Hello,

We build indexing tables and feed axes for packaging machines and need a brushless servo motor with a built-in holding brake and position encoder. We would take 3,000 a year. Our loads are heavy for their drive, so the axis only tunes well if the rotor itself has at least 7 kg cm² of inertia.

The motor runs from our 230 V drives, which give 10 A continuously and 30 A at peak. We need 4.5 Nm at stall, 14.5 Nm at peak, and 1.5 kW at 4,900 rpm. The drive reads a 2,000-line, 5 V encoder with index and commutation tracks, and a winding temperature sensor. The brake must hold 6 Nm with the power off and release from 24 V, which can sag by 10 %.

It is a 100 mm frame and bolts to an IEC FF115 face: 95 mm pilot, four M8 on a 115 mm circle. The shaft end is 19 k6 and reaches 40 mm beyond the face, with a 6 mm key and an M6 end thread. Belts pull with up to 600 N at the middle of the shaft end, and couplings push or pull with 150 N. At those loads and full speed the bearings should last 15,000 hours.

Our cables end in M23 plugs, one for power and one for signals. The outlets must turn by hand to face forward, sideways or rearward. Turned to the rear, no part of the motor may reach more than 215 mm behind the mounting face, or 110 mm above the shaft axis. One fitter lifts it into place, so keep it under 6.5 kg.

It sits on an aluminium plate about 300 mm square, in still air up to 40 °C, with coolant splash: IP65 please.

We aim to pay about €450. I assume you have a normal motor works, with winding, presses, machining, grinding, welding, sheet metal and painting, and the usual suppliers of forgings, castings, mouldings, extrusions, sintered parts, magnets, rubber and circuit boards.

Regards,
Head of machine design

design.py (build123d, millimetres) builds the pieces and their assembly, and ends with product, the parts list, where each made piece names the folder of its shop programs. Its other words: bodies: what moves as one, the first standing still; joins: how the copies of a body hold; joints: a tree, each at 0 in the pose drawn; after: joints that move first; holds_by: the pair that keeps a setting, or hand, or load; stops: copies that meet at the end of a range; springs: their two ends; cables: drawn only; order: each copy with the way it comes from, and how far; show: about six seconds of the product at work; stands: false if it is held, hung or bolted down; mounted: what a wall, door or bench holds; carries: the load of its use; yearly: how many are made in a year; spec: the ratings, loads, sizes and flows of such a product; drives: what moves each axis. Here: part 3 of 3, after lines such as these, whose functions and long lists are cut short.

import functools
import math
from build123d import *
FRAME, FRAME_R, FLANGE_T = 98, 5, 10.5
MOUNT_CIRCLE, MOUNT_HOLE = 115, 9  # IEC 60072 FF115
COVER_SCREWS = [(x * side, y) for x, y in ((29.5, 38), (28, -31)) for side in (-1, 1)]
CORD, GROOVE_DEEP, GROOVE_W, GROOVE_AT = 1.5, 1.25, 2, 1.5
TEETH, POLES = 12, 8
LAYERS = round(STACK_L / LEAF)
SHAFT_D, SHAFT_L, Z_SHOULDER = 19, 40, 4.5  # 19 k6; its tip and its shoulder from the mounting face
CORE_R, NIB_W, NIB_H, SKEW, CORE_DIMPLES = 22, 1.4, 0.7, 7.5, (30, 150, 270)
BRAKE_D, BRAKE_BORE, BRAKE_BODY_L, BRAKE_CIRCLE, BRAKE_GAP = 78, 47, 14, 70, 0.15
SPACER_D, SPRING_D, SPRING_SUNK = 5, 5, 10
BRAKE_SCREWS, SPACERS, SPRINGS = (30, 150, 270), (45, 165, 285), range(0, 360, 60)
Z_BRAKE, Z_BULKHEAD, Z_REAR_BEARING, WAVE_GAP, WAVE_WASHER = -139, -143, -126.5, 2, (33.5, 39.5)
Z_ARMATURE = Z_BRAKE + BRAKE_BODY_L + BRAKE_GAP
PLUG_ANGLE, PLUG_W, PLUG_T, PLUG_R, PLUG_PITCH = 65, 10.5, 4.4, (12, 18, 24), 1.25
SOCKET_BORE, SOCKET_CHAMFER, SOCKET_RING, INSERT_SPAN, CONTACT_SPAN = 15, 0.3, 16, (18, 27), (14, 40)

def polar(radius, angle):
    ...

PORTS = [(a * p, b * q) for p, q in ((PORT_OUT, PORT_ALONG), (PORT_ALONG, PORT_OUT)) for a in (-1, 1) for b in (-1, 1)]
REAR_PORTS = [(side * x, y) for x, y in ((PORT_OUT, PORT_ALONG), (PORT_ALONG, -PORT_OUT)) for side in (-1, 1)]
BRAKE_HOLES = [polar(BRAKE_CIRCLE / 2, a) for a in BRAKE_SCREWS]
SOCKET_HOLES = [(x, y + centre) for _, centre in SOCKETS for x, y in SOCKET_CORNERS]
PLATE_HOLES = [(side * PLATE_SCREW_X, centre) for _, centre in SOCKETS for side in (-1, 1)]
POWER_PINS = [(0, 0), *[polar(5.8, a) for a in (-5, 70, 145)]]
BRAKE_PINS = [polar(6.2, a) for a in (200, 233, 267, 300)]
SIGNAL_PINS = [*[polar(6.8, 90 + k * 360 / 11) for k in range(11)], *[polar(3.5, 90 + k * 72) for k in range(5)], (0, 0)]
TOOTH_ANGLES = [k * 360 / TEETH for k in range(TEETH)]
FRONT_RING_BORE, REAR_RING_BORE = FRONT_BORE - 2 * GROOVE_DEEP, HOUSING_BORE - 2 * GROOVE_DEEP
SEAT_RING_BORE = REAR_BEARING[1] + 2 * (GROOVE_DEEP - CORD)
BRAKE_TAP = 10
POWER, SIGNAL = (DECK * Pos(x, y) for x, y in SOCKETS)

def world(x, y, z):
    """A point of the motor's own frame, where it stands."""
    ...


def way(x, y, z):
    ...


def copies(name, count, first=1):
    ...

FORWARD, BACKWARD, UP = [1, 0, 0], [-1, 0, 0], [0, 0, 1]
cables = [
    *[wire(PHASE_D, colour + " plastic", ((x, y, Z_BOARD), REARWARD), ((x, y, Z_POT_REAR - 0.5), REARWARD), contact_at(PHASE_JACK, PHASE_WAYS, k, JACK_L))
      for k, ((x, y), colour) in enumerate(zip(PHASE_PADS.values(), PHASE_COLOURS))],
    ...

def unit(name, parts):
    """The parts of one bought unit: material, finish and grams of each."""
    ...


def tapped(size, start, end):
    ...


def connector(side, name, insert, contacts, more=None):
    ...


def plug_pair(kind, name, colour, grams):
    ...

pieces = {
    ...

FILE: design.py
    "Shaft seal": {"bought": "radial shaft seal DIN 3760 AS 20 x 35 x 6 FKM", "material": "rubber FKM", "finish": "#5a3426 rubber", "grams": 6},
    "Front O-ring": {"bought": f"ORING {FRONT_RING_BORE:g}x{CORD}", "material": "rubber NBR"},
    "Rear O-ring": {"bought": f"ORING {REAR_RING_BORE:g}x{CORD}", "material": "rubber FKM"},
    "Seat O-ring": {"bought": f"ORING {SEAT_RING_BORE:g}x{CORD}", "material": "rubber FKM"},
    "Connector O-ring": {"bought": f"ORING {SOCKET_RING}x{CORD}", "material": "rubber NBR"},
    **unit("spring-applied holding brake 78 x 25 with a notch for the motor leads, 24 V 20 W, 6.8 Nm", {
        "Brake body": ("mild steel S235", "zinc steel", 220), "Brake coil": ("copper", "copper", 58), "Brake spring": ("spring steel", "steel", 0.5),
        "Brake spacer": ("steel C45", "steel", 0.7), "Armature": ("mild steel S235", "zinc steel", 89), "Friction disc": ("phenolic laminate", "#5c4a38 plastic", 13),
        "Counterplate": ("mild steel S235", "zinc steel", 67), "Counterplate screw": ("bolt steel 23MnB4", "zinc steel", 1.3)}),
    "Brake hub": {"bought": "toothed hub for a holding brake, 45 x 16, bore 22", "material": "steel C45", "finish": "steel", "grams": 90},
    **unit("optical encoder 49.8 with a 1:10 taper bore and a flexure tether, 2000 lines, 8-pole commutation, 5 V 175 mA, 120 C", {
        "Encoder tether": ("stainless spring steel 301", "stainless steel", 5), "Encoder base": ("aluminium 6061-T6", "aluminium", 30), "Encoder board": ("FR4", "green plastic", 7),
        "Encoder cover": ("PPS-GF40", "black plastic", 8), "Encoder hub": ("brass C360", "brass", 18), "Encoder disc": ("glass", "clear", 3)}),
    "Encoder plug": {"bought": "keyed crimp plug, 14-way, 1.25 mm pitch", "material": "PBT-GF30 V0", "finish": "white plastic", "grams": 0.6},
    **plug_pair("Phase", "3-way, 4 mm pitch, 600 V 15 A, 30 A peak", "black", 2),
    **plug_pair("Brake", "2-way, 2.5 mm pitch, 250 V 3 A", "blue", 0.3),
    **plug_pair("Thermistor", "2-way, 2.5 mm pitch, 250 V 3 A", "white", 0.3),
    **connector("Power", "M23 swivelling right-angle receptacle, 8-way power connector, 630 V 30 A", "#5a1c10 plastic", {"Power contact": 0.8, "Brake contact": 0.2},
                {"Earth strap": ("phosphor bronze", "tin", 0.1)}),
    **connector("Signal", "M23 swivelling right-angle receptacle, 17-way signal connector, 125 V 7 A", "#77744a plastic", {"Signal contact": 0.2}),
    "Lead sleeve": {"bought": "silicone cable sleeve (bush) 13 x 1, cut to length", "material": "silicone", "finish": "black rubber"},
    "Earth lug": {"bought": "ring terminal M4 for 1.5 mm2, earth lug", "material": "copper", "finish": "tin"},
    "Flange screw": {"bought": "ISO4762 M4x16", "finish": "blackened steel"},
    "Rear screw": {"bought": "ISO4762 M4x14", "finish": "blackened steel"},
    "Brake screw": {"bought": "ISO10642 M4x12"},
    "Encoder screw": {"bought": "ISO4762 M4x12"},
    "Earth screw": {"bought": "ISO4762 M4x8"},
    "Plate screw": {"bought": "ISO4762 M3x10"},
    "Connector screw": {"bought": "ISO4762 M3x8", "finish": "stainless steel"},
    "Cover screw": {"bought": "ISO4762 M3x8", "finish": "blackened steel"},
    "Tether screw": {"bought": "ISO7045 M3x6"},
    "Tether washer": {"bought": "ISO7089 M3"},
    "Earth washer": {"bought": "DIN137 M4"},
}
pieces["Brake body"]["threads"] = [tapped(4, (x, y, 0), (x, y, BRAKE_TAP)) for x, y in BRAKE_HOLES]

STACKS = [copies("Stator lamination", LAYERS, t * LAYERS + 1) for t in range(TEETH)]
ROTOR_STACK, MAGNETS = copies("Rotor lamination", LAYERS), copies("Magnet", 2 * POLES)
ROTOR_PACKS = [ROTOR_STACK[:LAYERS // 2], ROTOR_STACK[LAYERS // 2:]]
BRAKE = ["Brake body-1", "Brake coil-1", *copies("Brake spring", len(SPRINGS)), *copies("Brake spacer", len(SPACERS)), "Armature-1", "Friction disc-1", "Counterplate-1",
         *copies("Counterplate screw", len(SPACERS))]
ENCODER = [f"Encoder {part}-1" for part in ("tether", "base", "board", "cover", "hub", "disc")]
POWER_SWIVEL = ["Power elbow-1", "Power insert-1", "Earth strap-1", "Power collar ring-1", *copies("Power contact", len(POWER_PINS)), *copies("Brake contact", len(BRAKE_PINS))]
SIGNAL_SWIVEL = ["Signal elbow-1", "Signal insert-1", "Signal collar ring-1", *copies("Signal contact", len(SIGNAL_PINS))]

joins = [
    *[[a, b, "weld"] for stack in STACKS for a, b in zip(stack, stack[1:])],  # interlocked in the die, then a laser seam down the back of each segment
    *[[STACKS[t - 1][0], STACKS[t][0], "weld"] for t in range(TEETH)],  # and along each joint between two
    *[[stack[0], "Potting-1", "glue"] for stack in STACKS],  # the welded ring is also shrunk into the housing; only the potting's bond is listed
    *[[part, "Potting-1", "glue"] for part in ("Housing-1", "Connection board-1", "Thermistor-1", "Lead guard-1", *copies("Coil", TEETH), *copies("Tooth insulator", 2 * TEETH))],
    *[[f"Terminal pin-{k + 1}", part, how] for k in range(2 * TEETH)
      for part, how in ((f"Tooth insulator-{k // 2 * 2 + 2}", "press"), (f"Coil-{k // 2 + 1}", "solder"), ("Connection board-1", "solder"))],
    ["Thermistor-1", "Connection board-1", "glue"],  # class H epoxy round its neck, cured before the board is moved; it keeps the bead in place until the stator is potted
    *[[f"{kind} socket-1", seat, "glue"] for kind, seat in (("Phase", "Lead guard-1"), ("Thermistor", "Lead guard-1"), ("Brake", "Brake body-1"))],
    *[[a, b, "press"] for pack in ROTOR_PACKS for a, b in zip(pack, pack[1:])],  # the interlocks
    *[[leaf, "Shaft-1", "glue"] for leaf in ROTOR_STACK],  # retaining compound; the key carries the torque
    *[[part, "Shaft-1", "press"] for part in (*copies("Balance plate", 2), "Inertia disc-1", "Front bearing inner-1", "Rear bearing inner-1", "Output key-1")],
    ["Front bearing outer-1", "Front flange-1", "press"],  # into the warmed flange, with retaining compound
    *[[magnet, ROTOR_STACK[k // POLES * LAYERS // 2], "glue"] for k, magnet in enumerate(MAGNETS)],
    ["Magnet band-1", "Magnet-1", "tie"],  # wound round all sixteen and cured
    ["Shaft seal-1", "Front flange-1", "press"],
    ["Encoder plug-1", "Encoder cover-1", "press"],  # its contacts and latch hold it
    *[[f"{kind} plug-1", f"{kind} socket-1", "press"] for kind in ("Phase", "Brake", "Thermistor")],  # likewise
    *[[sleeve, "Connector plate-1", "press"] for sleeve in copies("Lead sleeve", 2)],
    ["Cover gasket-1", "Rear cover-1", "glue"],
    ["Warning label-1", "Housing-1", "glue"], ["Rating label-1", "Housing-1", "glue"],
]


def put(parts, side=None, travel=30, **more):
    return {"put": [parts] if isinstance(parts, str) else list(parts), **({"from": side, "travel": travel} if side else {}), **more}


def outward(angle):
    return way(*polar(1, angle), 0)


def pack(name, leaves):
    """The die stacks and locks the leaves; a pack leaves the press as one part."""
    return {"group": name, "steps": [put(leaves[0]), *[put(leaf, BACKWARD, 5) for leaf in leaves[1:]]]}


def tooth_steps(t):
    angle = TOOTH_ANGLES[t]
    return [put(f"@segment {t + 1}"),
            put(f"Tooth insulator-{2 * t + 1}", FORWARD, 10), put(f"Tooth insulator-{2 * t + 2}", BACKWARD, 10), put(copies("Terminal pin", 2, 2 * t + 1), BACKWARD, 10),
            put(f"Slot liner-{2 * t + 1}", outward(angle + 90), 15), put(f"Slot liner-{2 * t + 2}", outward(angle - 90), 15), put(f"Coil-{t + 1}", in_place="wound")]


# Each screw goes in with thread-locking compound, which no step or join lists
order = [
    put("Housing-1"),
    *[pack(f"segment {t + 1}", stack) for t, stack in enumerate(STACKS)],
    *[{"group": f"tooth {t + 1}", "steps": tooth_steps(t)} for t in range(TEETH)],
    {"group": "board", "steps": [put("Connection board-1"), put("Thermistor-1", FORWARD, 10)]},
    {"group": "stator", "steps": [put("@tooth 1"), *[put(f"@tooth {t + 1}", BACKWARD, 90) for t in range(1, TEETH)], put("@board", BACKWARD, 15), put("Lead guard-1", BACKWARD, 10),
                                  put(["Phase socket-1", "Thermistor socket-1"], UP, 10)]},
    put("@stator", BACKWARD, 120), put("Potting-1", in_place="poured"),
    # The brake is screwed to the rear casting on the bench, and comes off with it over the rear bearing.
    {"group": "rear end", "steps": [put("Rear casting-1"), put("Wave washer-1", FORWARD, 20), put("Seat O-ring-1", FORWARD, 15), put("Rear O-ring-1", FORWARD, 15),
                                    put(BRAKE, FORWARD, 30), put(copies("Brake screw", len(BRAKE_HOLES)), BACKWARD, 45), put("Brake socket-1", BACKWARD, 40)]},
    put("@rear end", BACKWARD, 50), put(copies("Rear screw", len(REAR_PORTS)), BACKWARD, 50),
    *[pack(f"rotor pack {k + 1}", leaves) for k, leaves in enumerate(ROTOR_PACKS)],
    {"group": "front end", "steps": [put("Front flange-1"), put(["Front bearing inner-1", "Front bearing outer-1"], BACKWARD, 25), put("Bore ring-1", BACKWARD, 10), put("Front O-ring-1", BACKWARD, 15)]},

    # The front end is pressed on by the bearing's inner ring, with the shaft standing on its rear shoulder; the seal follows over a fitting sleeve.
    {"group": "rotor", "steps": [
        put("Shaft-1"), put("Balance plate-1", BACKWARD, 125), put("Core key-1", UP, 10), put("@rotor pack 1", BACKWARD, 125), put("@rotor pack 2", BACKWARD, 95),
        *[put(magnet, outward((1 if k < POLES else -1) * SKEW / 2 + k * 360 / POLES), 15) for k, magnet in enumerate(MAGNETS)],
        put("Balance plate-2", BACKWARD, 65), put("Magnet band-1", in_place="wound"), put("Disc key-1", UP, 20), put("Inertia disc-1", FORWARD, 80),
        put("Hub key-1", UP, 20), put("Brake hub-1", BACKWARD, 55), put("Hub ring-1", BACKWARD, 40), put(["Rear bearing inner-1", "Rear bearing outer-1"], BACKWARD, 35),
        put("@front end", FORWARD, 70), put("Front shaft ring-1", FORWARD, 50), put("Shaft seal-1", FORWARD, 50)]},
    # The rotor is led in by its flange and by a mandrel in the encoder's screw hole, with the brake released.
    put("@rotor", FORWARD, 170), put(copies("Flange screw", len(PORTS)), FORWARD),
    put(ENCODER, BACKWARD, 35), put("Encoder screw-1", BACKWARD), put(copies("Tether washer", 2), BACKWARD), put(copies("Tether screw", 2), BACKWARD, 35),
    put("Plate gasket-1", UP, 10), put("Connector plate-1", UP, 20), put(copies("Plate screw", len(PLATE_HOLES)), UP, 20),
    put(copies("Lead sleeve", 2), UP, 15), put(copies("Connector O-ring", 2), UP, 10),
    # Each connector goes on whole, its harness hanging through the plate, and its elbow is swung aside for each screw; the elbows are listed after the screws
    put(["Power base-1", "Signal base-1"], UP), put(copies("Connector screw", len(SOCKET_HOLES)), UP), put(["Power sleeve-1", *POWER_SWIVEL], UP), put(["Signal sleeve-1", *SIGNAL_SWIVEL], UP),
    put("Earth lug-1", BACKWARD), put("Earth washer-1", BACKWARD), put("Earth screw-1", BACKWARD, 35),
    put(["Phase plug-1", "Brake plug-1", "Thermistor plug-1"], BACKWARD, 35), put("Encoder plug-1", outward(PLUG_ANGLE), 10),
    {"group": "cover", "steps": [put("Rear cover-1"), put("Cover gasket-1", FORWARD, 10)]}, put("@cover", BACKWARD, 15), put(copies("Cover screw", len(COVER_SCREWS)), BACKWARD, 15),
    put("Output key-1", UP, 10), put("Warning label-1", [0, -1, 0], 10), put("Rating label-1", [0, 1, 0], 10),
]

SWIVEL_OUT, SWIVEL_IN, SWIVEL_ASIDE = 218, 39, 45  # with the other swung aside, each elbow turns until it meets it
product = {
    "name": "Brushless servo motor, 100 mm frame, with brake and encoder",
    "yearly": 3000,
    "pieces": pieces,
    "bodies": {
        "frame": ["Housing-1"],
        "rotor": ["Shaft-1", "Output key-1", "Disc key-1", "Core key-1", "Hub key-1", *ROTOR_STACK, *MAGNETS, "Magnet band-1", *copies("Balance plate", 2), "Inertia disc-1", "Front bearing inner-1", "Rear bearing inner-1",
                  "Front shaft ring-1", "Hub ring-1", "Brake hub-1", "Friction disc-1", "Encoder hub-1", "Encoder disc-1", "Encoder screw-1"],
        "armature": ["Armature-1"],
        "power elbow": POWER_SWIVEL,
        "signal elbow": SIGNAL_SWIVEL,
    },
    "joins": joins,
    "joints": [
        {"name": "shaft", "type": "hinge", "on": "frame", "moves": "rotor", "at": world(0, 0, 0), "axis": FORWARD, "after": {"brake": BRAKE_GAP}},
        # The brake's coil draws the armature back against its springs.
        {"name": "brake", "type": "slide", "on": "frame", "moves": "armature", "at": world(0, 0, Z_ARMATURE), "axis": BACKWARD, "range": [0, BRAKE_GAP]},
        {"name": "power swivel", "type": "hinge", "on": "frame", "moves": "power elbow", "at": list(POWER.position), "axis": UP, "range": [-SWIVEL_OUT, SWIVEL_IN],
         "after": {"signal swivel": SWIVEL_ASIDE}, "holds_by": ["Power sleeve-1", "Power elbow-1"]},
        {"name": "signal swivel", "type": "hinge", "on": "frame", "moves": "signal elbow", "at": list(SIGNAL.position), "axis": UP, "range": [-SWIVEL_IN, SWIVEL_OUT],
         "after": {"power swivel": -SWIVEL_ASIDE}, "holds_by": ["Signal sleeve-1", "Signal elbow-1"]},
    ],
    "stops": [{"joint": "brake", "at": 0, "between": ["Armature-1", "Friction disc-1"]}, {"joint": "brake", "at": BRAKE_GAP, "between": ["Armature-1", "Brake body-1"]}],
    "springs": [{"copy": f"Brake spring-{k + 1}", "from": ["frame", world(*polar(BRAKE_CIRCLE / 2, a), Z_BRAKE + BRAKE_BODY_L - SPRING_SUNK)], "to": ["armature", world(*polar(BRAKE_CIRCLE / 2, a), Z_ARMATURE)]}
                for k, a in enumerate(SPRINGS)],
    "drives": [{"joint": "shaft", "by": ["Coil-1", "Magnet-1"], "rated": 4.5, "peak": 14.5, "speed": 4900 * 6, "brake": True}],
    "cables": cables,
    "order": order,
    "show": [{"move": {"brake": BRAKE_GAP}, "seconds": 0.3}, {"move": {"shaft": 90}, "seconds": 0.7}, {"move": {"shaft": -90}, "seconds": 0.9}, {"move": {"shaft": 1080}, "seconds": 2.2, "steady": True},
             {"move": {"brake": 0}, "seconds": 0.3}, {"move": {"power swivel": -180, "signal swivel": 180}, "seconds": 1.2}, {"move": {"power swivel": 0, "signal swivel": 0}, "seconds": 1}],
    "carries": [{"on": ["Shaft-1"], "newtons": 600}],
    "stands": False,
    "mounted": ["Front flange-1"],
    "spec": {"size": [216, FRAME, 147], "grams": 5500, "volts": 230, "watts": 1500, "ip": 65, "mates": [["Front flange-1", f"PCD {MOUNT_CIRCLE}"], ["Shaft-1", "M6"]],
             "loads": [{"on": "Shaft-1", "newtons": 600, "way": [0, 0, -1], "at": world(0, 0, SHAFT_L / 2)}, {"on": "Shaft-1", "newtons": 150, "way": BACKWARD, "at": world(0, 0, SHAFT_L)},
                       {"joint": "shaft", "newton_metres": 14.5}]},
}
